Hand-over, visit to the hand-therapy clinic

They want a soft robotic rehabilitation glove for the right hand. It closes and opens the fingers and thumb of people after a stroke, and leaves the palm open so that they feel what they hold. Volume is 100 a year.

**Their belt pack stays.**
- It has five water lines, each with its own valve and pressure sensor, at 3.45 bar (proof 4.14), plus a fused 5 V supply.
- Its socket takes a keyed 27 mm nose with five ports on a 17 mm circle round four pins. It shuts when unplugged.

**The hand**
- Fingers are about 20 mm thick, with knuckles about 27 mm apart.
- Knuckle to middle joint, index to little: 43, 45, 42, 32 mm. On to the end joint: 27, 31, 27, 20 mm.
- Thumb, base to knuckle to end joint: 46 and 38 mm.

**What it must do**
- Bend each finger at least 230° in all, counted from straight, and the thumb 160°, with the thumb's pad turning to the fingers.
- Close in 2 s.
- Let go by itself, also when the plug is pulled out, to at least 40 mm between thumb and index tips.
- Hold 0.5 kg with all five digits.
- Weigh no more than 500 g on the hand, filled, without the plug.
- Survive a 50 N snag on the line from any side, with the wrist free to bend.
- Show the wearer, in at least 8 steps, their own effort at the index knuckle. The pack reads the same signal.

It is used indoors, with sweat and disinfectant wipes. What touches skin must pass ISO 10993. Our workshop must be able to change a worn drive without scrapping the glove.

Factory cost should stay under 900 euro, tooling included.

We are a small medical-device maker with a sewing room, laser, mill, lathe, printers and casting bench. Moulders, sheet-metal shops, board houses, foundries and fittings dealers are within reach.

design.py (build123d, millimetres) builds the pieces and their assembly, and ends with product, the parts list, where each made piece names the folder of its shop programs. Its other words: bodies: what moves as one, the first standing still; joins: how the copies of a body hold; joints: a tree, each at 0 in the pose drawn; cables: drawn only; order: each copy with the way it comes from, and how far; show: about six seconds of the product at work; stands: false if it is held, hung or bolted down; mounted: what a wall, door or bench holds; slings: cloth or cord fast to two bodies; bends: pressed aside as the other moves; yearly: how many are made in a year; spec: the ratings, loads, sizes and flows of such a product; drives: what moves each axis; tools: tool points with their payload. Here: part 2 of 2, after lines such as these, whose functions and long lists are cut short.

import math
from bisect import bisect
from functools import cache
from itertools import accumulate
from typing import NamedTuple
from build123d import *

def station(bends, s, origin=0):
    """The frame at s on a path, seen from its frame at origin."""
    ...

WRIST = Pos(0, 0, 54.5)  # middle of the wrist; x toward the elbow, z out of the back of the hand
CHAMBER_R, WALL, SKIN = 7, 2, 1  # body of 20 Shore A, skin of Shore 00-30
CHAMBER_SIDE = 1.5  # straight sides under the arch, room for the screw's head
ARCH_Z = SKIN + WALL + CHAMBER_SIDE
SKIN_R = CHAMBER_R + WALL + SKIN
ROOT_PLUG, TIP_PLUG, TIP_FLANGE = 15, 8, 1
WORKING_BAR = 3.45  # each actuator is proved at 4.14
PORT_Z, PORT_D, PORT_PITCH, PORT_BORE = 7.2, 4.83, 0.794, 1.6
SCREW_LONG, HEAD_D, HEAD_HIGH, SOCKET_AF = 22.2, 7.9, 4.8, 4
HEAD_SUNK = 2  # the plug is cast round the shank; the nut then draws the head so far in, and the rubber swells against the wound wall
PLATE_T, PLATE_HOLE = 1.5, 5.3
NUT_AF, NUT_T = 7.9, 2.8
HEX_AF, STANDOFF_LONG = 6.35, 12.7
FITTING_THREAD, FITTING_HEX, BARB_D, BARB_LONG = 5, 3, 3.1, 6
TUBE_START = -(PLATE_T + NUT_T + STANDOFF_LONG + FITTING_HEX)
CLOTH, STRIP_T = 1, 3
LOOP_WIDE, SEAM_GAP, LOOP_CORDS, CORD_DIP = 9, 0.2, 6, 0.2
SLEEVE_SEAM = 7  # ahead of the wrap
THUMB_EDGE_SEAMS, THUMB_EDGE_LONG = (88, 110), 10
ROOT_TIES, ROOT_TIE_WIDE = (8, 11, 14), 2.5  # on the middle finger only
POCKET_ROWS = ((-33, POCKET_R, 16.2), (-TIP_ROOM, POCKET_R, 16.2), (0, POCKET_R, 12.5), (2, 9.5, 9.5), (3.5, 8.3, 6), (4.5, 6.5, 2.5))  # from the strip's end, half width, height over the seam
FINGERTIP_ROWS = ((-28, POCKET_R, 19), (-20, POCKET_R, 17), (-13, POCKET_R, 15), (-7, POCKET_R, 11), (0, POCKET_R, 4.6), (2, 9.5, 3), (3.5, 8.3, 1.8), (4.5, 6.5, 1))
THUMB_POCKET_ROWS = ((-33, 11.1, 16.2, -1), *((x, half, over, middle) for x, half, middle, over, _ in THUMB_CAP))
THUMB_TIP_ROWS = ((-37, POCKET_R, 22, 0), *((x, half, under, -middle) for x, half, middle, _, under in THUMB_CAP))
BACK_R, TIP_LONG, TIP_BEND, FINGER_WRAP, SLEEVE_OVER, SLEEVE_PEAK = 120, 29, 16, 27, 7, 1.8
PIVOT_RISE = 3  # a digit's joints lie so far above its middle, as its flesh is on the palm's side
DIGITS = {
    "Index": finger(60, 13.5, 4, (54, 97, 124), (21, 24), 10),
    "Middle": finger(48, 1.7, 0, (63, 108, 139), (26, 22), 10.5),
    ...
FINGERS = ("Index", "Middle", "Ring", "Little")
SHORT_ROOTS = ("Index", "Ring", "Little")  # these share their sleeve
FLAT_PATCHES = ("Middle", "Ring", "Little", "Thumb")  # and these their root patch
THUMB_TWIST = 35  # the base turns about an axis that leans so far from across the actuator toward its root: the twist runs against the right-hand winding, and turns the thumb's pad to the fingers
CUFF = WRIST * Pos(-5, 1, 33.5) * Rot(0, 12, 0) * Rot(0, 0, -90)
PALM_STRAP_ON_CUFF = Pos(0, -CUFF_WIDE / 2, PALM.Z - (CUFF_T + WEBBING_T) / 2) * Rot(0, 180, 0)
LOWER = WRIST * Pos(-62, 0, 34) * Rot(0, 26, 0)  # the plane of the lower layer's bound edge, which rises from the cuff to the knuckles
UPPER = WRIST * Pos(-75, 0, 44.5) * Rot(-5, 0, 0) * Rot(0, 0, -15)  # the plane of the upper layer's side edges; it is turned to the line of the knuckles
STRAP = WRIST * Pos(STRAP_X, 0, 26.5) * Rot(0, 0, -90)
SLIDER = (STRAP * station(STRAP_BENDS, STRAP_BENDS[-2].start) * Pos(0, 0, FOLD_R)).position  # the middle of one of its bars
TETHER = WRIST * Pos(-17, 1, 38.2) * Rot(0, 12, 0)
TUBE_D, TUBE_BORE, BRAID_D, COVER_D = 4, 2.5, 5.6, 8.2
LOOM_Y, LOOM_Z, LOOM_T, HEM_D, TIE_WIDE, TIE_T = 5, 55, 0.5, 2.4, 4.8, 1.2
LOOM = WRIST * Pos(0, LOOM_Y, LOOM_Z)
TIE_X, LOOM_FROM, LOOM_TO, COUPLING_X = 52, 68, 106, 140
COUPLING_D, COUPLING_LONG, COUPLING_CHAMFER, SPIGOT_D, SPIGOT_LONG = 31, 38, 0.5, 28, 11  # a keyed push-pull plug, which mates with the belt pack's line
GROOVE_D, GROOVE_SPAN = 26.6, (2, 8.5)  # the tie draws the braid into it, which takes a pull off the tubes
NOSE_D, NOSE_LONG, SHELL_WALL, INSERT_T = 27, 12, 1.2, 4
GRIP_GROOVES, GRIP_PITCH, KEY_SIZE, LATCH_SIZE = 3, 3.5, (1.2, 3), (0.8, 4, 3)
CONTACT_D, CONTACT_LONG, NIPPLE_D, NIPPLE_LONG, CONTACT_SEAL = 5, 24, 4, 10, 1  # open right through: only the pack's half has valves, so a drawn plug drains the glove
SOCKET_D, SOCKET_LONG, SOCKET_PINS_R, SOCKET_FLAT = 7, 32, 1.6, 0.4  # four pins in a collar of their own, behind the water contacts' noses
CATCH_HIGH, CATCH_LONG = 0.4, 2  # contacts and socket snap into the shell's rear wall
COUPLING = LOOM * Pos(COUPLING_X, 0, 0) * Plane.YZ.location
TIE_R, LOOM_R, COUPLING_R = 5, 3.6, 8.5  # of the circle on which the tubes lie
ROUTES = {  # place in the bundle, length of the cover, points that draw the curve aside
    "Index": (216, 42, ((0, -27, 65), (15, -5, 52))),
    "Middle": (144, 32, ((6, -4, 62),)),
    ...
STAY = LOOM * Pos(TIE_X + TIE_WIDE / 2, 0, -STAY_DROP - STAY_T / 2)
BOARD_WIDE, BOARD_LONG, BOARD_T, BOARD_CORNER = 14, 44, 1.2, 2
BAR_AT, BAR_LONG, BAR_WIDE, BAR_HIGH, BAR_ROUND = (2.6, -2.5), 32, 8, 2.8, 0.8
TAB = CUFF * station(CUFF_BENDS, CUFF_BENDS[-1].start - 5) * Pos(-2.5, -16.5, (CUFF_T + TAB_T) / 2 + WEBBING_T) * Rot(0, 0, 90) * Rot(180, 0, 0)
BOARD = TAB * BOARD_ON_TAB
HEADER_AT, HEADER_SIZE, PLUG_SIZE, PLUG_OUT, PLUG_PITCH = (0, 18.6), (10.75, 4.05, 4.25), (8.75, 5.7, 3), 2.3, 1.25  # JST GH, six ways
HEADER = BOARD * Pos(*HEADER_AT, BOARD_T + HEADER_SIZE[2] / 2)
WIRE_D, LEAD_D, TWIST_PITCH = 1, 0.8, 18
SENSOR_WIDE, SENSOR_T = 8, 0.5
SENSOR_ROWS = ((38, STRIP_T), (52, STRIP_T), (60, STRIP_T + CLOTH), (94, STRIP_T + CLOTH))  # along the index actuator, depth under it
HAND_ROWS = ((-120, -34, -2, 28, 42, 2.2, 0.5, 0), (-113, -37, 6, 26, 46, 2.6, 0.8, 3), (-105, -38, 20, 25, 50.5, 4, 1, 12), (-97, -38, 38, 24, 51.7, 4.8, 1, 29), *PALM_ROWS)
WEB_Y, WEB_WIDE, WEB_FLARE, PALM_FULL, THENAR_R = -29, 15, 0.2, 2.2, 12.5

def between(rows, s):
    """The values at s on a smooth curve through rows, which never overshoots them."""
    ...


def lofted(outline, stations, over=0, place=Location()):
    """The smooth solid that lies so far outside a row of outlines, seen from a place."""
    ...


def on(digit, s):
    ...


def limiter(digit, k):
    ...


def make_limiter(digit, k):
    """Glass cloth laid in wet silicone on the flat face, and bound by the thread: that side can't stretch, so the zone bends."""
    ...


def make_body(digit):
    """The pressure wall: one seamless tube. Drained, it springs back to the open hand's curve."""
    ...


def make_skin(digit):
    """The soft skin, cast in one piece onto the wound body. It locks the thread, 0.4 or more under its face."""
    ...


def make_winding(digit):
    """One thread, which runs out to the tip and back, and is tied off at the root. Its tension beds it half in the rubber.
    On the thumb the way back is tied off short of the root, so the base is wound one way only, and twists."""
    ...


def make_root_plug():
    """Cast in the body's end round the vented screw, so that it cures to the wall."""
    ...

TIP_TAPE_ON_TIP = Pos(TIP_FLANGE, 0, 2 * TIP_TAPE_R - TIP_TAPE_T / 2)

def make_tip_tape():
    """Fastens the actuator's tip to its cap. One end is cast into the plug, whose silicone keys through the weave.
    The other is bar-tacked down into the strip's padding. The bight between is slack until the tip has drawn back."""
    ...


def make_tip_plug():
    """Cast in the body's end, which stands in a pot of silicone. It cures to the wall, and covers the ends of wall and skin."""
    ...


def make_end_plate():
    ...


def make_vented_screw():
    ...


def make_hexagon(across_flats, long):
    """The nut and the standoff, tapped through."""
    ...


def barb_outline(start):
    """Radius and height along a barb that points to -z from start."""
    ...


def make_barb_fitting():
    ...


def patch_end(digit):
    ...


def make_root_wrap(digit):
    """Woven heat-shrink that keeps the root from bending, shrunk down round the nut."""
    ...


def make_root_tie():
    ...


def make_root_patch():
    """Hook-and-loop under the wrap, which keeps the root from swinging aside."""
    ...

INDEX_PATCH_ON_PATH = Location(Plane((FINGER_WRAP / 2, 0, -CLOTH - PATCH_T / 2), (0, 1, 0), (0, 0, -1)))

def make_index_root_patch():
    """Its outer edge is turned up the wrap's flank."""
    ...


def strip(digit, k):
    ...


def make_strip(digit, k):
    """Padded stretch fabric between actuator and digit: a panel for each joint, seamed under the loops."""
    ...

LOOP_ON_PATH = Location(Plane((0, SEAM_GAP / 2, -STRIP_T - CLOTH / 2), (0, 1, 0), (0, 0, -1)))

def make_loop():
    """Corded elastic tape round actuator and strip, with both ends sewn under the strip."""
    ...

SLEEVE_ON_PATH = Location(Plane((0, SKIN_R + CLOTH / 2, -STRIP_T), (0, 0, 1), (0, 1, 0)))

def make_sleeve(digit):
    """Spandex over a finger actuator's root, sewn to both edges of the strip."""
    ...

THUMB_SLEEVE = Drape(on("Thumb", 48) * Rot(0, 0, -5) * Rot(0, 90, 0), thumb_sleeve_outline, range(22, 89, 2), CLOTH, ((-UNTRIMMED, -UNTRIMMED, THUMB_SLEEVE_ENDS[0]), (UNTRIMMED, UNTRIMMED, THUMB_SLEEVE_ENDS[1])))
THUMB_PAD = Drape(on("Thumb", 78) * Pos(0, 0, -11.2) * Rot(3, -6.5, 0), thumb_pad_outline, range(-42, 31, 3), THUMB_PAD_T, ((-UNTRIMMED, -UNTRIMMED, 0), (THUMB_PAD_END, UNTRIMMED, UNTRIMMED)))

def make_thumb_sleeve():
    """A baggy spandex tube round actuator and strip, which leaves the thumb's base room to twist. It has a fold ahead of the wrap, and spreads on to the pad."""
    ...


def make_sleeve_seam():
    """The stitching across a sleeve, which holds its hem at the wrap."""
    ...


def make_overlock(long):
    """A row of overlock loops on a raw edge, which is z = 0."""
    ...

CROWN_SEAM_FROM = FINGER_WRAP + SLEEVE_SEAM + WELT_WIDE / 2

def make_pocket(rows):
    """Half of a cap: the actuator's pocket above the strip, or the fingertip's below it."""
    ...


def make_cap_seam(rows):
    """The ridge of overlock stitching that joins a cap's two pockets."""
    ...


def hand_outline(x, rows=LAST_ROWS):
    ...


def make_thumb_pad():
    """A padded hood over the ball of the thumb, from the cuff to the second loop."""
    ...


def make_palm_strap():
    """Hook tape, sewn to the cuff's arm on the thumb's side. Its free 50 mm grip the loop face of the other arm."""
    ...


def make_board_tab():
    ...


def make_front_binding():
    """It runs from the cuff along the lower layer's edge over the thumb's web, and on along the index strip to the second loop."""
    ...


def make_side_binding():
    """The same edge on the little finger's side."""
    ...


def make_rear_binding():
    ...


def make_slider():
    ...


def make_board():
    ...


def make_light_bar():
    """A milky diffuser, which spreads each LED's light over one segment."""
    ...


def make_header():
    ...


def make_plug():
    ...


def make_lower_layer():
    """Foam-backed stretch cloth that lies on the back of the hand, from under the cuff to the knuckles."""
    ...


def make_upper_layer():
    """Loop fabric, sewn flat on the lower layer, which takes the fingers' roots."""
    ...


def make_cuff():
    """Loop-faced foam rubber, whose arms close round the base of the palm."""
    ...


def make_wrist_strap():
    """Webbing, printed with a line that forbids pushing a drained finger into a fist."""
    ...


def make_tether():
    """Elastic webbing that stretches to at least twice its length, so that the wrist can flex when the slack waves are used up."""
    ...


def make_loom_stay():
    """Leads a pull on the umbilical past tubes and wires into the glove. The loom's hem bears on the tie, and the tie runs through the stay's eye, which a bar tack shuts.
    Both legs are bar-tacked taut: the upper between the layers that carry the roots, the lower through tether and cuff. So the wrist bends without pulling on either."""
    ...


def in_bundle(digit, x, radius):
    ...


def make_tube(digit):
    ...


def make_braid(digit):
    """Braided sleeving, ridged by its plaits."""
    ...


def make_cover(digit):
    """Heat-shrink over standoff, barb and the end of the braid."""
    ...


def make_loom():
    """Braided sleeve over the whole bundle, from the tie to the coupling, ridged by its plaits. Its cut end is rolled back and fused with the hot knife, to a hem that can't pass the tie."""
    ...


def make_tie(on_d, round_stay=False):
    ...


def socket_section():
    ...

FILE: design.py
def make_coupling():
    """The plug's shell: a spigot for the braid, a ribbed sleeve that is pulled to free two latches, and a nose with one key."""
    nose, bore = COUPLING_LONG - NOSE_LONG, NOSE_D / 2 - SHELL_WALL
    with BuildPart() as coupling:
        Cylinder(SPIGOT_D / 2, SPIGOT_LONG, align=(Align.CENTER, Align.CENTER, Align.MIN))
        with Locations((0, 0, SPIGOT_LONG)):
            Cylinder(COUPLING_D / 2, nose - SPIGOT_LONG, align=(Align.CENTER, Align.CENTER, Align.MIN))
        with Locations((0, 0, nose)):
            Cylinder(NOSE_D / 2, NOSE_LONG, align=(Align.CENTER, Align.CENTER, Align.MIN))
        ends = coupling.edges().group_by(Axis.Z)
        chamfer(ends[0] + ends[-1], COUPLING_CHAMFER)
        grooves = [(GROOVE_D, *GROOVE_SPAN)] + [(COUPLING_D - 1.2, SPIGOT_LONG + GRIP_PITCH * k, SPIGOT_LONG + GRIP_PITCH * k + 1.2) for k in range(1, GRIP_GROOVES + 1)]
        for root_d, start, end in grooves:
            with BuildSketch(Plane.XY.offset(start)):
                Circle(COUPLING_D)
                Circle(root_d / 2, mode=Mode.SUBTRACT)
            extrude(amount=end - start, mode=Mode.SUBTRACT)
        with Locations((NOSE_D / 2, 0, nose)):
            Box(2 * KEY_SIZE[0], KEY_SIZE[1], NOSE_LONG - 1, align=(Align.CENTER, Align.CENTER, Align.MIN))
        with BuildSketch(Plane.YZ):
            for side in (1, -1):
                Polygon(*((side * (NOSE_D / 2 + y), nose + NOSE_LONG / 3 + z) for y, z in ((-0.5, 0), (LATCH_SIZE[0], 0), (-0.5, 2 * LATCH_SIZE[2]))[::side]), align=None)
        extrude(amount=LATCH_SIZE[1] / 2, both=True)
        with Locations((0, 0, INSERT_T)):
            Cylinder(bore, CONTACT_LONG - 2 * INSERT_T, align=(Align.CENTER, Align.CENTER, Align.MIN), mode=Mode.SUBTRACT)
        with Locations((0, 0, CONTACT_LONG)):
            Cylinder(bore, COUPLING_LONG, align=(Align.CENTER, Align.CENTER, Align.MIN), mode=Mode.SUBTRACT)
        extrude(socket_section(), COUPLING_LONG, mode=Mode.SUBTRACT)
        with PolarLocations(COUPLING_R, len(ROUTES)):
            Hole(CONTACT_D / 2)
    return coupling.part


def make_contact():
    """A water contact of the plug: barb, stem with a snap catch, and a nipple with its O-ring, which pushes the valve in the pack's half open."""
    tip = CONTACT_LONG + NIPPLE_LONG
    with BuildPart() as contact:
        with BuildSketch(Plane.XZ):
            Polygon((PORT_BORE / 2, tip), (NIPPLE_D / 2 - 0.4, tip), (NIPPLE_D / 2, tip - 1), (NIPPLE_D / 2, CONTACT_LONG), (CONTACT_D / 2, CONTACT_LONG),
                    (CONTACT_D / 2, INSERT_T + CATCH_LONG), (CONTACT_D / 2 + CATCH_HIGH, INSERT_T), (CONTACT_D / 2, INSERT_T), (CONTACT_D / 2, 0), (HEX_AF / 2, 0), (HEX_AF / 2, -FITTING_HEX), *barb_outline(-FITTING_HEX), align=None)
            with Locations((NIPPLE_D / 2 - CONTACT_SEAL / 4, tip - NIPPLE_LONG / 3)):
                Circle(CONTACT_SEAL / 2)
        revolve(axis=Axis.Z)
    return contact.part


def make_socket():
    """The plug's electrical insert. Its wires are potted in at the back."""
    with BuildPart() as socket:
        extrude(socket_section(), SOCKET_LONG)
        with Locations((0, 0, INSERT_T)):
            Cone(SOCKET_D / 2 + CATCH_HIGH, SOCKET_D / 2 - SOCKET_FLAT, CATCH_LONG, align=(Align.CENTER, Align.CENTER, Align.MIN))
        Cylinder(SOCKET_D / 2 + CATCH_HIGH, 1, align=(Align.CENTER, Align.CENTER, Align.MAX))
        with BuildSketch(Plane.XY.offset(SOCKET_LONG)):
            Circle(SOCKET_D / 2 - 0.7)
            with PolarLocations(SOCKET_PINS_R, 4, 45):
                Circle(0.35, mode=Mode.SUBTRACT)
        extrude(amount=-6, mode=Mode.SUBTRACT)
        Cylinder(SOCKET_D / 2 - 1, 2 * INSERT_T, mode=Mode.SUBTRACT)
    return socket.part


def make_sensor():
    """A band across the index knuckle, 14 above its axis, sewn to the upper layer behind it and under the second loop ahead of it.
    The wearer's own effort stretches it: by 7 % for 10 degrees, and by half in a fist."""
    with BuildSketch(Plane.YZ) as section:
        Rectangle(SENSOR_WIDE, SENSOR_T)
    with BuildPart() as sensor:
        loft([station(DIGITS["Index"].bends, s) * Pos(0, 0, -between(SENSOR_ROWS, s)[0] - SENSOR_T / 2) * section.sketch for s in range(SENSOR_ROWS[0][0], SENSOR_ROWS[-1][0] + 1, 2)], ruled=True)
    return sensor.part


def bone_end(digit, k):
    s, depth, radius = DIGITS[digit].bones[k]
    return (on(digit, s) * Pos(0, 0, -depth)).position, radius


def pivot(digit, k):
    s, depth, _ = DIGITS[digit].bones[k - 1]
    return (on(digit, s) * Pos(0, 0, PIVOT_RISE - depth)).position


@cache
def make_hand():
    return lofted(lambda x: hand_outline(x, HAND_ROWS), range(HAND_ROWS[0][0], HAND_ROWS[-1][0] + 1, 5))


def make_bone(digit, k):
    """One link of the dummy's digit: a ball in the palm or a socket round the last knuckle, a shaft, and the next knuckle."""
    (start, socket), (end, head) = bone_end(digit, k - 1), bone_end(digit, k)
    long = (end - start).length
    with BuildPart() as bone:
        with BuildSketch(Plane(start, x_dir=end - start, z_dir=(end - start).cross(Vector(0, 1, 0)))):
            with BuildLine():
                cup = CenterArc((0, 0), socket, 0, 80) if k > 1 else CenterArc((0, 0), socket, 180, -94)
                knuckle = CenterArc((long, 0), head, 0, 88)
                if (digit, k) == ("Thumb", 1):
                    ThreePointArc(cup @ 1, (long / 2, THENAR_R), knuckle @ 1)
                else:
                    Line(cup @ 1, knuckle @ 1)
                Line(cup @ 0, knuckle @ 0)
            make_face()
        revolve(axis=Axis(start, end - start))
    return bone.part


def port(digit, s):
    """A place on the inlet's axis, with z toward the tip."""
    return DIGITS[digit].root * Pos(s, 0, PORT_Z) * Rot(0, 90, 0)


def seam(digit):
    return on(digit, DIGITS[digit].reach + TIP_FLANGE) * Pos(0, 0, -STRIP_T / 2)


if __name__ == "__main__":
    assembly = Compound(children=[
        make_hand(),  # Dummy hand-1
        make_bone("Index", 1),  # Dummy index first link-1
        make_bone("Index", 2),  # Dummy index second link-1
        make_bone("Index", 3),  # Dummy index third link-1
        make_bone("Middle", 1),  # Dummy middle first link-1
        make_bone("Middle", 2),  # Dummy middle second link-1
        make_bone("Middle", 3),  # Dummy middle third link-1
        make_bone("Ring", 1),  # Dummy ring first link-1
        make_bone("Ring", 2),  # Dummy ring second link-1
        make_bone("Ring", 3),  # Dummy ring third link-1
        make_bone("Little", 1),  # Dummy little first link-1
        make_bone("Little", 2),  # Dummy little second link-1
        make_bone("Little", 3),  # Dummy little third link-1
        make_bone("Thumb", 1),  # Dummy thumb first link-1
        make_bone("Thumb", 2),  # Dummy thumb second link-1
        make_bone("Thumb", 3),  # Dummy thumb third link-1
        on("Index", 0) * make_body("Index"),  # Index body-1
        on("Middle", 0) * make_body("Middle"),  # Middle body-1
        on("Ring", 0) * make_body("Ring"),  # Ring body-1
        on("Little", 0) * make_body("Little"),  # Little body-1
        on("Thumb", 0) * make_body("Thumb"),  # Thumb body-1
        on("Index", limiter("Index", 1).origin) * make_limiter("Index", 1),  # Index knuckle limiter-1
        on("Middle", limiter("Middle", 1).origin) * make_limiter("Middle", 1),  # Middle knuckle limiter-1
        on("Ring", limiter("Ring", 1).origin) * make_limiter("Ring", 1),  # Ring knuckle limiter-1
        on("Little", limiter("Little", 1).origin) * make_limiter("Little", 1),  # Little knuckle limiter-1
        on("Thumb", limiter("Thumb", 1).origin) * make_limiter("Thumb", 1),  # Thumb base limiter-1
        on("Index", limiter("Index", 2).origin) * make_limiter("Index", 2),  # Index mid limiter-1
        on("Middle", limiter("Middle", 2).origin) * make_limiter("Middle", 2),  # Middle mid limiter-1
        on("Ring", limiter("Ring", 2).origin) * make_limiter("Ring", 2),  # Ring mid limiter-1
        on("Little", limiter("Little", 2).origin) * make_limiter("Little", 2),  # Little mid limiter-1
        on("Thumb", limiter("Thumb", 2).origin) * make_limiter("Thumb", 2),  # Thumb knuckle limiter-1
        *[on(digit, limiter(digit, 3).origin) * make_limiter("Index", 3) for digit in FINGERS],  # Tip limiter
        on("Thumb", limiter("Thumb", 3).origin) * make_limiter("Thumb", 3),  # Thumb tip limiter-1
        on("Index", 0) * make_winding("Index"),  # Index winding-1
        on("Middle", 0) * make_winding("Middle"),  # Middle winding-1
        on("Ring", 0) * make_winding("Ring"),  # Ring winding-1
        on("Little", 0) * make_winding("Little"),  # Little winding-1
        on("Thumb", 0) * make_winding("Thumb"),  # Thumb winding-1
        on("Index", 0) * make_skin("Index"),  # Index skin-1
        on("Middle", 0) * make_skin("Middle"),  # Middle skin-1
        on("Ring", 0) * make_skin("Ring"),  # Ring skin-1
        on("Little", 0) * make_skin("Little"),  # Little skin-1
        on("Thumb", 0) * make_skin("Thumb"),  # Thumb skin-1
        on("Index", strip("Index", 1).origin) * make_strip("Index", 1),  # Index knuckle strip-1
        on("Middle", strip("Middle", 1).origin) * make_strip("Middle", 1),  # Middle knuckle strip-1
        on("Ring", strip("Ring", 1).origin) * make_strip("Ring", 1),  # Ring knuckle strip-1
        on("Little", strip("Little", 1).origin) * make_strip("Little", 1),  # Little knuckle strip-1
        on("Thumb", strip("Thumb", 1).origin) * make_strip("Thumb", 1),  # Thumb base strip-1
        on("Index", strip("Index", 2).origin) * make_strip("Index", 2),  # Index mid strip-1
        on("Middle", strip("Middle", 2).origin) * make_strip("Middle", 2),  # Middle mid strip-1
        on("Ring", strip("Ring", 2).origin) * make_strip("Ring", 2),  # Ring mid strip-1
        on("Little", strip("Little", 2).origin) * make_strip("Little", 2),  # Little mid strip-1
        on("Thumb", strip("Thumb", 2).origin) * make_strip("Thumb", 2),  # Thumb knuckle strip-1
        *[on(digit, strip(digit, 3).origin) * make_strip("Index", 3) for digit in FINGERS],  # Tip strip
        on("Thumb", strip("Thumb", 3).origin) * make_strip("Thumb", 3),  # Thumb tip strip-1
        *[on(digit, 0) * make_root_plug() for digit in DIGITS],  # Root plug
        *[on(digit, DIGITS[digit].length) * make_tip_plug() for digit in DIGITS],  # Tip plug
        *[on(digit, DIGITS[digit].length) * TIP_TAPE_ON_TIP * make_tip_tape() for digit in DIGITS],  # Tip tape
        *[port(digit, ROOT_PLUG - HEAD_SUNK) * make_vented_screw() for digit in DIGITS],  # Vented screw
        *[on(digit, -PLATE_T) * make_end_plate() for digit in DIGITS],  # End plate
        *[port(digit, -PLATE_T - NUT_T) * make_hexagon(NUT_AF, NUT_T) for digit in DIGITS],  # Nut
        *[port(digit, TUBE_START + FITTING_HEX) * make_hexagon(HEX_AF, STANDOFF_LONG) for digit in DIGITS],  # Standoff
        *[port(digit, TUBE_START + FITTING_HEX) * make_barb_fitting() for digit in DIGITS],  # Barb fitting
        *[on(digit, 0) * make_root_wrap("Index") for digit in FINGERS],  # Root wrap
        on("Thumb", 0) * make_root_wrap("Thumb"),  # Thumb root wrap-1
        *[on("Middle", s) * make_root_tie() for s in ROOT_TIES],  # Root tie
        on("Index", 0) * INDEX_PATCH_ON_PATH * make_index_root_patch(),  # Index root patch-1
        *[on(digit, patch_end(digit) - FINGER_WRAP) * make_root_patch() for digit in FLAT_PATCHES],  # Root patch
        *[on(digit, 0) * SLEEVE_ON_PATH * make_sleeve("Index") for digit in SHORT_ROOTS],  # Sleeve
        on("Middle", 0) * SLEEVE_ON_PATH * make_sleeve("Middle"),  # Middle sleeve-1
        THUMB_SLEEVE.place * make_thumb_sleeve(),  # Thumb sleeve-1
        *[on(digit, DIGITS[digit].wrap + SLEEVE_SEAM) * make_sleeve_seam() for digit in FINGERS],  # Sleeve seam
        on("Middle", CROWN_SEAM_FROM) * Pos(0, 0, ARCH_Z + SKIN_R + CLOTH) * make_overlock(DIGITS["Middle"].sleeve + SLEEVE_PEAK - CROWN_SEAM_FROM),  # Crown seam-1
        *[on("Thumb", s) * Pos(0, -SKIN_R, -STRIP_T / 2) * Rot(90, 0, 0) * make_overlock(THUMB_EDGE_LONG) for s in THUMB_EDGE_SEAMS],  # Thumb edge seam
        *[on(digit, s + LOOP_WIDE / 2) * LOOP_ON_PATH * make_loop() for digit in DIGITS for s in DIGITS[digit].loops],  # Loop
        *[seam(digit) * make_pocket(POCKET_ROWS) for digit in FINGERS],  # Actuator pocket
        seam("Thumb") * make_pocket(THUMB_POCKET_ROWS),  # Thumb actuator pocket-1
        *[seam(digit) * Rot(180, 0, 0) * make_pocket(FINGERTIP_ROWS) for digit in FINGERS],  # Fingertip pocket
        seam("Thumb") * Rot(180, 0, 0) * make_pocket(THUMB_TIP_ROWS),  # Thumb tip pocket-1
        *[seam(digit) * make_cap_seam(POCKET_ROWS) for digit in FINGERS],  # Cap seam
        seam("Thumb") * make_cap_seam(THUMB_POCKET_ROWS),  # Thumb cap seam-1
        LOWER * make_lower_layer(),  # Lower layer-1
        CUFF * make_cuff(),  # Cuff-1
        make_front_binding(),  # Front binding-1
        make_side_binding(),  # Side binding-1
        CUFF * make_rear_binding(),  # Rear binding-1
        THUMB_PAD.place * make_thumb_pad(),  # Thumb pad-1
        UPPER * make_upper_layer(),  # Upper layer-1
        CUFF * PALM_STRAP_ON_CUFF * make_palm_strap(),  # Palm strap-1
        TETHER * make_tether(),  # Tether-1
        STRAP * make_wrist_strap(),  # Wrist strap-1
        Pos(SLIDER.X, 0, SLIDER.Z) * make_slider(),  # Slider-1
        TAB * make_board_tab(),  # Board tab-1
        BOARD * make_board(),  # Light bar board-1
        BOARD * Pos(*BAR_AT, BOARD_T) * make_light_bar(),  # Light bar-1
        HEADER * make_header(),  # Header-1
        HEADER * Pos(0, HEADER_SIZE[1] / 2 + PLUG_OUT, 0) * make_plug(),  # Plug-1
        make_tube("Index"),  # Index tube-1
        make_braid("Index"),  # Index braid-1
        make_cover("Index"),  # Index cover-1
        make_tube("Middle"),  # Middle tube-1
        make_braid("Middle"),  # Middle braid-1
        make_cover("Middle"),  # Middle cover-1
        make_tube("Ring"),  # Ring tube-1
        make_braid("Ring"),  # Ring braid-1
        make_cover("Ring"),  # Ring cover-1
        make_tube("Little"),  # Little tube-1
        make_braid("Little"),  # Little braid-1
        make_cover("Little"),  # Little cover-1
        make_tube("Thumb"),  # Thumb tube-1
        make_braid("Thumb"),  # Thumb braid-1
        make_cover("Thumb"),  # Thumb cover-1
        LOOM * make_loom(),  # Loom sleeve-1
        LOOM * Pos(TIE_X, 0, 0) * make_tie(2 * TIE_R + BRAID_D, round_stay=True),  # Cable tie-1
        STAY * make_loom_stay(),  # Loom stay-1
        LOOM * Pos(COUPLING_X + GROOVE_SPAN[1] - TIE_WIDE / 2 - 0.3, 0, 0) * make_tie(GROOVE_D),  # Coupling tie-1
        COUPLING * make_coupling(),  # Coupling-1
        *[Pos(in_bundle(digit, COUPLING_X, COUPLING_R)) * Rot(0, 90, 0) * make_contact() for digit in DIGITS],  # Coupling barb
        COUPLING * make_socket(),  # Socket-1
        on("Index", 0) * make_sensor(),  # Stretch sensor-1
    ])


PINK, CREAM, SALMON, FLESH, BLACK, TAPE, GREY = "#eba591 rubber", "#efc2ab rubber", "#e2917e rubber", "#d99a68 rubber", "#121316 fabric", "#242424 fabric", "#707c8a fabric"
ACROSS_HAND = (0, -1, 0)
FINGER_JOINTS, THUMB_JOINTS = ("knuckle", "middle joint", "end joint"), ("base", "knuckle", "end joint")

CHAMBER_AREA = math.pi * CHAMBER_R ** 2 / 2 + 2 * CHAMBER_R * CHAMBER_SIDE
CHAMBER_ARM = 5.8  # from the limiter to the middle of the chamber
NET_TORQUE = 0.116  # N m left at each joint in a pinch, when the rubber has taken its share
CLOSING_SECONDS = 2


def copy(digit, kind, k):
    """The name of the limiter or strip over a digit's joint."""
    zones = ("base", "knuckle", "tip") if digit == "Thumb" else ("knuckle", "mid", "tip")
    return f"Tip {kind}-{FINGERS.index(digit) + 1}" if k == 3 and digit in FINGERS else f"{digit} {zones[k - 1]} {kind}-1"


def each(piece, digit):
    """The name of a digit's copy of a piece that all or most of them have."""
    own = {("Root wrap", "Thumb"): "Thumb root wrap-1", ("Fingertip pocket", "Thumb"): "Thumb tip pocket-1", ("Sleeve", "Thumb"): "Thumb sleeve-1", ("Sleeve", "Middle"): "Middle sleeve-1", ("Root patch", "Index"): "Index root patch-1",
           ("Actuator pocket", "Thumb"): "Thumb actuator pocket-1", ("Cap seam", "Thumb"): "Thumb cap seam-1"}
    sharing = {"Sleeve": SHORT_ROOTS, "Root patch": FLAT_PATCHES}.get(piece, tuple(DIGITS))
    return own.get((piece, digit)) or f"{piece}-{sharing.index(digit) + 1}"


def link(digit, k):
    return f"{digit.lower()} {('first', 'second', 'third')[k - 1]} link" if k else "hand"


def joint(digit, k):
    return f"{digit.lower()} {(THUMB_JOINTS if digit == 'Thumb' else FINGER_JOINTS)[k - 1]}"


def way(at, x=0, y=0, z=0):
    return (Location((0, 0, 0), at.orientation) * Pos(x, y, z)).position.normalized()


def made(name, material, finish, **more):
    return {name: {"folder": name.lower().replace(" ", "_"), "material": material, "finish": finish, **more}}


def bought(name, what, material, finish, **more):
    return {name: {"bought": what, "material": material, "finish": finish, **more}}


def thread(male, start, end):
    return {"male": male, "d": PORT_D, "pitch": PORT_PITCH, "from": [0, 0, start], "to": [0, 0, end]}


DUMMY, GH = "soft dummy hand with jointed digits, in place of the wearer's", "JST GH latching connector, 6 ways, 50 V 1 A"
HYBRID = "keyed push-pull hybrid plug, five straight-through water contacts 10 bar, four pins 30 V 1 A"
pieces = {
    **bought("Dummy hand", DUMMY, "silicone", FLESH, prop=True),
    **made("Root plug", "silicone", SALMON), **made("Tip plug", "silicone", SALMON), **made("Tip tape", "fabric", TAPE),
    **made("End plate", "acetal (POM)", "black plastic"),
    **bought("Vented screw", "vented socket cap screw 10-32 x 7/8 in", "stainless steel 304", "stainless steel", threads=[thread(True, 0, -SCREW_LONG)]),
    **bought("Nut", "small-pattern nut 10-32", "stainless steel 304", "stainless steel", threads=[thread(False, 0, NUT_T)]),
    **bought("Standoff", "female hexagon standoff 10-32 x 1/2 in, with thread sealant", "stainless steel 303", "stainless steel", threads=[thread(False, 0, STANDOFF_LONG)]),
    **bought("Barb fitting", "barbed fitting 10-32 for 2.5 mm bore, with thread sealant, 8 bar", "acetal (POM)", "black plastic", threads=[thread(True, 0, FITTING_THREAD)]),
    **bought("Root wrap", "woven heat-shrink sleeving 25 mm", "fabric", "#343438 fabric"),
    **bought("Thumb root wrap", "woven heat-shrink sleeving 25 mm, long cut", "fabric", "#343438 fabric"),
    **made("Root patch", "fabric", BLACK), **made("Index root patch", "fabric", BLACK), **made("Sleeve", "fabric", BLACK), **made("Middle sleeve", "fabric", BLACK),
    **made("Thumb sleeve", "fabric", BLACK), **made("Thumb actuator pocket", "fabric", BLACK), **bought("Thumb cap seam", "polyester sewing thread, in a longer run of overlock stitch", "fabric", TAPE),
    **made("Loop", "fabric", TAPE), **made("Actuator pocket", "fabric", BLACK), **made("Fingertip pocket", "fabric", BLACK), **made("Thumb tip pocket", "fabric", BLACK),
    **bought("Cap seam", "polyester sewing thread, in overlock stitch", "fabric", TAPE), **bought("Sleeve seam", "polyester sewing thread, in cover stitch", "fabric", TAPE),
    **bought("Crown seam", "polyester sewing thread, in a long run of overlock loops", "fabric", TAPE), **bought("Thumb edge seam", "polyester sewing thread, in overlock loops", "fabric", TAPE),
    **made("Lower layer", "fabric", BLACK), **made("Thumb pad", "fabric", BLACK), **made("Upper layer", "fabric", BLACK), **made("Cuff", "fabric", BLACK),
    **bought("Front binding", "corded edge binding 4 mm, middle cut", "fabric", GREY), **bought("Side binding", "corded edge binding 4 mm, short cut", "fabric", GREY),
    **bought("Rear binding", "corded edge binding 4 mm", "fabric", GREY),
    **made("Palm strap", "fabric", BLACK), **made("Tether", "fabric", BLACK), **made("Wrist strap", "fabric", "#1b1f23 fabric"),
    **bought("Slider", "strap slider for 19 mm webbing", "acetal (POM)", "black plastic"),
    **made("Board tab", "fabric", BLACK), **made("Light bar board", "FR4", "black plastic"),
    **made("Light bar", "resin", "#c4c4c8 plastic", inside="#f2a78f plastic"),
    **bought("Header", GH, "PA6", "#c9c6bd plastic"), **bought("Plug", GH, "PA6", "#c9c6bd plastic"),
    **bought("Stretch sensor", "resistive stretch sensor, silicone with fabric ends, 10 kilohm slack, 25 stretched", "silicone", "black rubber"),
    **bought("Loom sleeve", "expandable braided PET sleeving 12 to 30 mm", "fabric", "#26272a fabric"), **made("Loom stay", "fabric", GREY),
    **bought("Root tie", "cable tie 2.5 x 100", "PA6", "black plastic"),
    **bought("Cable tie", "cable tie 4.8 x 100", "PA6", "black plastic"), **bought("Coupling tie", "cable tie 4.8 x 160", "PA6", "black plastic"),
    **bought("Coupling", HYBRID, "acetal (POM)", "black plastic"), **bought("Coupling barb", HYBRID, "acetal (POM)", "white plastic"), **bought("Socket", HYBRID, "PA6", "black plastic"),
}
bodies = {"hand": ["Dummy hand-1"]}
joints, drives, bends, flows, tools = [], [], [], [], []
slings = [["Thumb pad-1", "hand", link("Thumb", 1)], ["Thumb sleeve-1", "hand", link("Thumb", 1)], ["Front binding-1", "hand", link("Index", 1)], ["Stretch sensor-1", "hand", link("Index", 2)]]
joins = [
    *([piece, "Lower layer-1", "sew"] for piece in ("Front binding-1", "Side binding-1", "Upper layer-1", "Cuff-1")),
    *([piece, "Cuff-1", "sew"] for piece in ("Rear binding-1", "Tether-1", "Thumb pad-1")), ["Thumb pad-1", "Front binding-1", "sew"], ["Front binding-1", copy("Index", "strip", 1), "sew"],
    ["Palm strap-1", "Cuff-1", "sew"],  # on the thumb's side; its other end hooks into the cuff's loop face, and opens
    ["Tether-1", "Wrist strap-1", "sew"],  # the strap's own two ends are fast to the strap itself, round the slider, and have no join here
    ["Thumb pad-1", copy("Thumb", "strip", 1), "sew"], ["Thumb pad-1", "Thumb sleeve-1", "sew"],
    ["Board tab-1", "Palm strap-1", "sew"], ["Light bar board-1", "Board tab-1", "sew"], ["Header-1", "Light bar board-1", "solder"],
    ["Light bar-1", "Light bar board-1", "glue"],  # epoxy
    ["Stretch sensor-1", "Upper layer-1", "sew"], ["Stretch sensor-1", "Loop-2", "sew"], ["Cable tie-1", "Loom sleeve-1", "tie"], ["Coupling tie-1", "Loom sleeve-1", "tie"],
    ["Loom sleeve-1", "Coupling-1", "press"],  # it is the tie that presses the braid into the groove
    ["Cable tie-1", "Loom stay-1", "tie"], *(["Loom stay-1", piece, "sew"] for piece in ("Tether-1", "Lower layer-1", "Upper layer-1")),
    # Two bar tacks, 14 long, across each finger's strip, 3 and 7 ahead of its patch, lead the actuator's pull and lift into the glove. They are sewn before the sleeve is closed
    *([copy(digit, "strip", 1), "Upper layer-1", "sew"] for digit in FINGERS),
]
TIES = [f"Root tie-{k + 1}" for k in range(len(ROOT_TIES))]
joins += [[tie, each("Root wrap", "Middle"), "tie"] for tie in TIES]
EDGE_SEAMS = [f"Thumb edge seam-{k + 1}" for k in range(len(THUMB_EDGE_SEAMS))]
joins += [["Crown seam-1", each("Sleeve", "Middle"), "sew"], *([stitching, copy("Thumb", "strip", 2), "sew"] for stitching in EDGE_SEAMS)]
DUMMY_LINKS = [f"Dummy {link(digit, k)}-1" for digit in DIGITS for k in (1, 2, 3)]
order = [
    {"put": ["Dummy hand-1", *DUMMY_LINKS]},
    {"put": ["Lower layer-1"], "from": [0, 0, 1], "travel": 60},
    *({"put": [band], "in_place": "wound"} for band in ("Cuff-1", "Side binding-1", "Rear binding-1", "Palm strap-1")),
    {"put": ["Slider-1"], "from": [0, 0, -1], "travel": 20}, {"put": ["Wrist strap-1"], "in_place": "threaded"},
    *({"put": [piece], "from": [0, 0, 1], "travel": 50} for piece in ("Tether-1", "Loom stay-1", "Upper layer-1")),
    {"put": ["Front binding-1"], "in_place": "wound"}, {"put": ["Stretch sensor-1"], "in_place": "threaded"},
    {"put": ["Thumb pad-1"], "from": way(on("Thumb", 56), z=1), "travel": 40},
]
plumbing = []
for digit in ("Thumb", *FINGERS):
    d = DIGITS[digit]
    limit, pad = ({k: copy(digit, kind, k) for k in (1, 2, 3)} for kind in ("limiter", "strip"))
    loops = {k: f"Loop-{3 * list(DIGITS).index(digit) + k}" for k in (1, 2, 3)}
    plug, tip, leash, screw, plate, nut, standoff, fitting, wrap, patch, cuff, pocket, fingertip, welt = (each(piece, digit) for piece in (
        "Root plug", "Tip plug", "Tip tape", "Vented screw", "End plate", "Nut", "Standoff", "Barb fitting", "Root wrap", "Root patch", "Sleeve", "Actuator pocket", "Fingertip pocket", "Cap seam"))
    hems = [each("Sleeve seam", digit)] if digit in FINGERS else []
    body, skin, winding, tube, braid, cover = (f"{digit} {kind}-1" for kind in ("body", "skin", "winding", "tube", "braid", "cover"))
    pieces |= bought(tube[:-2], "polyurethane hose 4 x 2.5, 10 bar", "TPU", "black rubber", tube=TUBE_D)
    pieces |= bought(braid[:-2], "braided PET sleeving 5 mm", "fabric", "#44433f fabric") | bought(cover[:-2], "adhesive-lined heat-shrink tubing 9/3", "LDPE", "#2c2d30 rubber", flexible=True)
    pieces |= made(body[:-2], "silicone", SALMON) | made(skin[:-2], "silicone", CREAM if digit == "Middle" else PINK)  # 20 Shore A and Shore 00-30
    pieces |= bought(winding[:-2], "aramid thread 0.38 mm", "fabric", "#e8bd8c fabric")
    joins += [[winding, body, "tie"], [skin, body, "overmould"], [skin, winding, "overmould"]]
    slings += [[layer, "hand", link(digit, 3)] for layer in (body, winding, skin)]  # the actuator is fast at its root and in its cap, and slides in the loops between
    slings += [[pad[1], "hand", link(digit, 2)], [pad[3], link(digit, 2), link(digit, 3)]]
    # The first loop is stitched down behind it; the growing actuator carries the other two ahead over their joints
    joins.append([loops[1], cuff if digit in FINGERS else "Thumb pad-1", "sew"])
    carried = {1: [body, winding, skin], 2: [loops[2]], 3: [loops[3], tip, leash, pocket, fingertip, welt]}
    for k in (1, 2, 3):
        pieces |= made(limit[k][:-2], "fabric", "white fabric") | made(pad[k][:-2], "fabric", BLACK) | bought(f"Dummy {link(digit, k)}", DUMMY, "silicone", FLESH, prop=True)
        bodies[link(digit, k)] = [limit[k], pad[k], f"Dummy {link(digit, k)}-1", *carried[k]]
        joins += [[skin, limit[k], "overmould"], [pad[k], pad.get(k - 1, patch), "sew"], [loops[k], pad[k], "sew"]]
        # The pivots are the wearer's joints; the actuator bends over its limiters and lengthens between them to go round.
        # The fingers' joints are parallel, and each soft actuator twists by its roll on the arch, 22 degrees at most, to follow them.
        axis = ACROSS_HAND if digit != "Thumb" else way(on(digit, d.hinges[k - 1]) * Rot(0, 0, THUMB_TWIST * (k == 1)), y=1)
        # A range is the wearer's. Water closes the joint; drained, the rubber opens it to the resting curve, and yields if the wearer stretches further.
        joints.append({"name": joint(digit, k), "type": "hinge", "on": link(digit, k - 1), "moves": link(digit, k), "at": pivot(digit, k), "axis": axis,
                       "range": [-d.posed[k - 1], d.ranges[k - 1] - d.posed[k - 1]], "flexes": limit[k], **({"holds_by": "load"} if k > 1 else {})})
    # A digit has one drive: one chamber behind one valve. It stands at the first joint, which bears most; the same water bends the other two with the same torque. Peak is pressure x area x arm.
    drives.append({"joint": joint(digit, 1), "by": [plug, body], "rated": NET_TORQUE, "peak": round(WORKING_BAR * CHAMBER_AREA * CHAMBER_ARM / 1e4, 2), "speed": d.ranges[0] / CLOSING_SECONDS})
    bends += [[fingertip, f"Dummy {link(digit, 2)}-1"], ["Dummy hand-1", f"Dummy {link(digit, 1)}-1"]]  # the cap's mouth and the palm's soft flesh crease as a digit closes
    joins += [
        [plug, body, "overmould"], [plug, screw, "overmould"], [tip, body, "overmould"], [tip, leash, "overmould"], [leash, pad[3], "sew"],
        [wrap, skin, "press"], [cover, standoff, "press"], [cover, braid, "press"],  # shrunk on with hot air
        [patch, "Lower layer-1" if digit == "Thumb" else "Upper layer-1", "sew"],  # a finger's is hook-and-loop, and lifts to bare its seams when the actuator is changed
        [patch, wrap, "sew"], [cuff, wrap, "sew"], [cuff, pad[1], "sew"], *([stitching, cuff, "sew"] for stitching in hems), [pocket, pad[3], "sew"], [fingertip, pocket, "sew"], [welt, pocket, "sew"],
        [tube, fitting, "press"], [tube, each("Coupling barb", digit), "press"]]
    flows.append({"of": "water", "bar": WORKING_BAR, "in": in_bundle(digit, COUPLING_X + CONTACT_LONG + NIPPLE_LONG - 1, COUPLING_R), "out": (on(digit, d.length - TIP_PLUG - 1) * Pos(0, 0, PORT_Z)).position, "bore": PORT_BORE - 0.1})
    tools.append({"on": fingertip, "at": (on(digit, d.reach - 10) * Pos(0, 0, -STRIP_T)).position, "payload_kg": 0.1})
    back, ahead = way(d.root, x=-1), way(on(digit, d.length), x=1)
    order += [
        {"group": digit.lower(), "steps": [
            {"put": [body], "in_place": "poured"},
            *({"put": [limit[k]], "from": way(on(digit, d.hinges[k - 1]), z=-1), "travel": 15} for k in (1, 2, 3)),
            {"put": [winding], "in_place": "wound"}, {"put": [skin], "in_place": "poured"},
            # The soluble core is washed out now. Each plug enters its end as a liquid. The tip stays open until a long key has held the screw for the nut; the standoff locks the nut.
            {"put": [screw], "from": back, "travel": 30}, {"put": [plug], "from": back, "travel": 30},
            *({"put": [piece], "from": back, "travel": 20} for piece in (plate, nut, standoff, fitting)),
            {"put": [tip], "from": ahead, "travel": 15}, {"put": [leash], "from": ahead, "travel": 15},
            {"put": [wrap], "from": back, "travel": 65}, *([{"put": TIES, "in_place": "tied"}] if digit == "Middle" else []),
            {"put": [patch], "from": way(d.root, z=-1), "travel": 15},
            *({"put": [pad[k]], "from": way(on(digit, d.hinges[k - 1]), z=-1), "travel": 25} for k in (1, 2, 3)),
            {"put": [cuff], "in_place": "threaded"} if digit == "Thumb" else {"put": [cuff], "from": way(d.root, z=1), "travel": 25},
            {"put": list(loops.values()), "in_place": "wound"},
            {"put": [pocket], "from": way(on(digit, d.length), z=1), "travel": 25}]},
        {"put": [f"@{digit.lower()}"], "from": way(on(digit, d.hinges[0]), z=1) if digit == "Thumb" else [0, 0, 1], "travel": 90},
        {"put": [fingertip], "from": ahead, "travel": 45}, {"put": [welt, *hems], "in_place": "threaded"},
    ]
    plumbing += [{"put": [piece], "in_place": "threaded"} for piece in (tube, braid, cover)]
bodies[link("Thumb", 2)] += EDGE_SEAMS
bodies[link("Index", 1)].append("Stretch sensor-1")
order += [
    {"put": ["Crown seam-1", *EDGE_SEAMS], "in_place": "threaded"},
    *plumbing, {"put": ["Loom sleeve-1"], "in_place": "threaded"},
    {"put": ["Coupling-1", "Socket-1", *(each("Coupling barb", digit) for digit in DIGITS)], "from": [1, 0, 0], "travel": 25},
    {"put": ["Cable tie-1", "Coupling tie-1"], "in_place": "tied"},
    {"put": ["Board tab-1"], "from": [0, -1, 0], "travel": 30},
    {"group": "board", "steps": [{"put": ["Light bar board-1"]}, {"put": ["Light bar-1"], "from": way(BOARD, z=1), "travel": 10}, {"put": ["Header-1", "Plug-1"], "from": way(BOARD, z=1), "travel": 10}]},
    {"put": ["@board"], "from": way(BOARD, z=1), "travel": 30},
]


def wire(d, finish, places):
    """A wire through places on the hand."""
    places = [at.position for at in places]
    runs = [Vector(), *((b - a).normalized() for a, b in zip(places, places[1:])), Vector()]
    return {"d": d, "finish": finish, "through": [["hand", place, (a + b).normalized()] for place, a, b in zip(places, runs, runs[1:])]}


def off_plug(pin):
    return [HEADER * Pos(PLUG_PITCH * (3.5 - pin), HEADER_SIZE[1] / 2 + PLUG_OUT + y, 0) for y in (-1, 1, 5)]


def over_hand(points):
    return [WRIST * Pos(p) for p in points]


def in_loom(angle):
    return [LOOM * Rot(angle, 0, 0) * Pos(x, 0.75, 0) for x in (TIE_X - 14, TIE_X - 6, LOOM_TO, COUPLING_X + INSERT_T)]


def twisted(points, phase):
    guide = Spline([at.position for at in over_hand(points)])
    steps = 4 * round(guide.length / TWIST_PITCH)
    frames = [Plane(guide @ (k / steps), z_dir=guide % (k / steps), x_dir=(guide % (k / steps)).cross(Axis.Y.direction)) for k in range(steps + 1)]
    return [frame.location * Rot(0, 0, phase + 90 * k) * Pos(0.55 * LEAD_D, 0, 0) for k, frame in enumerate(frames)]


def along_index(stops, shift):
    return [on("Index", s) * Pos(0, y + shift, z + shift) for s, y, z in stops]


LINE_WAYS = (  # pin of the plug, colour, place in the loom, way over the wrist
    (6, "#a8683c plastic", 225, ((-8, -40, 44), (-3, -27, 51), (8, -10, 51), (24, 1.5, 51.5))),
    (5, "black plastic", 315, ((-7.5, -41, 46), (-3.5, -28, 53), (9, -8, 50), (24, 3.5, 51))),
    (2, "#55639e plastic", 135, ((-6, -42, 47), (-3, -32, 59), (2, -21, 67), (13, -8, 60), (26, 2, 55.5))),
    (1, "#3f9a8c plastic", 45, ((-4.5, -39, 45), (0, -26, 54), (9, -9, 52.5), (24, 2.5, 52.5))))
SENSOR_WAY = ((41, 3.5, -3.5), (39, 9, -3.8), (34, 12.6, -3.2), (25, 13.5, -2), (4, 13.5, -1.5), (-14, 9, 3), (-36, 6, 5))
SLACK_WAY = ((-6, -27, 59), (14, -15, 53), (34, -3, 48.5), (46, 2, 48.5), (50, 2, 48.5), (55, 2, 48.5), (64, 0, 41), (76, -4, 35), (91, -7, 33), (99, 0, 33), (91, 7, 33), (76, 6, 36), (64, 4.5, 42),
             (55, 3.6, 48), (50, 3.6, 48), (46, 3.6, 48), (36, -0.5, 45.5), (22, -6, 44), (6, -17, 49), (-3, -31, 50), (-6.5, -43, 43))
# Supply: the belt pack, a controller of its own with cells, fuses, pump, valves, relief valve, pressure sensors and stop button, is left out.
#   Water, 3.45 bar, five lines: the plug's open contact, tube, barb, vented screw, chamber. The stop button cuts the pump, and the valves then drain.
#   The glove has no valve: when its plug is drawn, the pack's half shuts, the rubber squeezes the water out through the contacts, and the hand opens.
#   5 V, 40 mA, fused in the pack: socket pins 1 and 2, orange and black wire, J1.6 and J1.5 of the board, for the LM3914 and the light bar.
#   Sensor's level to the controller's input: J1.2, blue wire, socket pin 3. Bar or dot: socket pin 4, green wire, J1.1.
#   Stretch sensor: J1.3 and J1.4, two black leads from its fixed end. They cross no joint, and the tie holds their spare length.
cables = [
    *(wire(WIRE_D, colour, off_plug(pin) + over_hand(points) + in_loom(angle)) for pin, colour, angle, points in LINE_WAYS),
    *(wire(LEAD_D, "black plastic", along_index(SENSOR_WAY, 0.7 * LEAD_D * (k - 0.5)) + twisted(SLACK_WAY, 180 * k) + off_plug(3 + k)[::-1]) for k in range(2)),
]


FINGER_FOLLOW, THUMB_FOLLOW = (0.35, 1, 0.85), (0.2, 1, 0.2)  # on a wearer, a digit's middle joint leads, and the other two follow by so much


def grasp(*shares):
    """One pressure a digit: a share of its way from the open, resting hand to a fist."""
    return {joint(digit, k + 1): round(share * follow * (d.ranges[k] - d.posed[k]), 1)
            for (digit, d), share in zip(DIGITS.items(), shares) for k, follow in enumerate(FINGER_FOLLOW if digit in FINGERS else THUMB_FOLLOW)}


PINCH, GRIP, REST = grasp(0.46, 0.3, 0.3, 0.3, 0.55), grasp(0.42, 0.5, 0.54, 0.54, 0.35), grasp(0, 0, 0, 0, 0)

product = {
    "name": "Soft robotic rehabilitation glove",
    "yearly": 100,
    "pieces": pieces, "bodies": bodies, "joins": joins, "joints": joints, "slings": slings, "bends": bends, "drives": drives, "tools": tools,
    "cables": cables, "order": order,
    "show": [{"move": PINCH, "seconds": 1.5}, {"light": True, "seconds": 0.5}, {"move": REST, "seconds": 1}, {"move": GRIP, "seconds": 1.5}, {"move": REST, "seconds": 1.2}],
    "stands": False, "mounted": ["Dummy hand-1"],  # it is worn, and the wearer's arm carries it
    "spec": {"grams": 285, "volts": 5, "watts": 0.2, "flows": flows},  # the glove without dummy, coupling and water
}
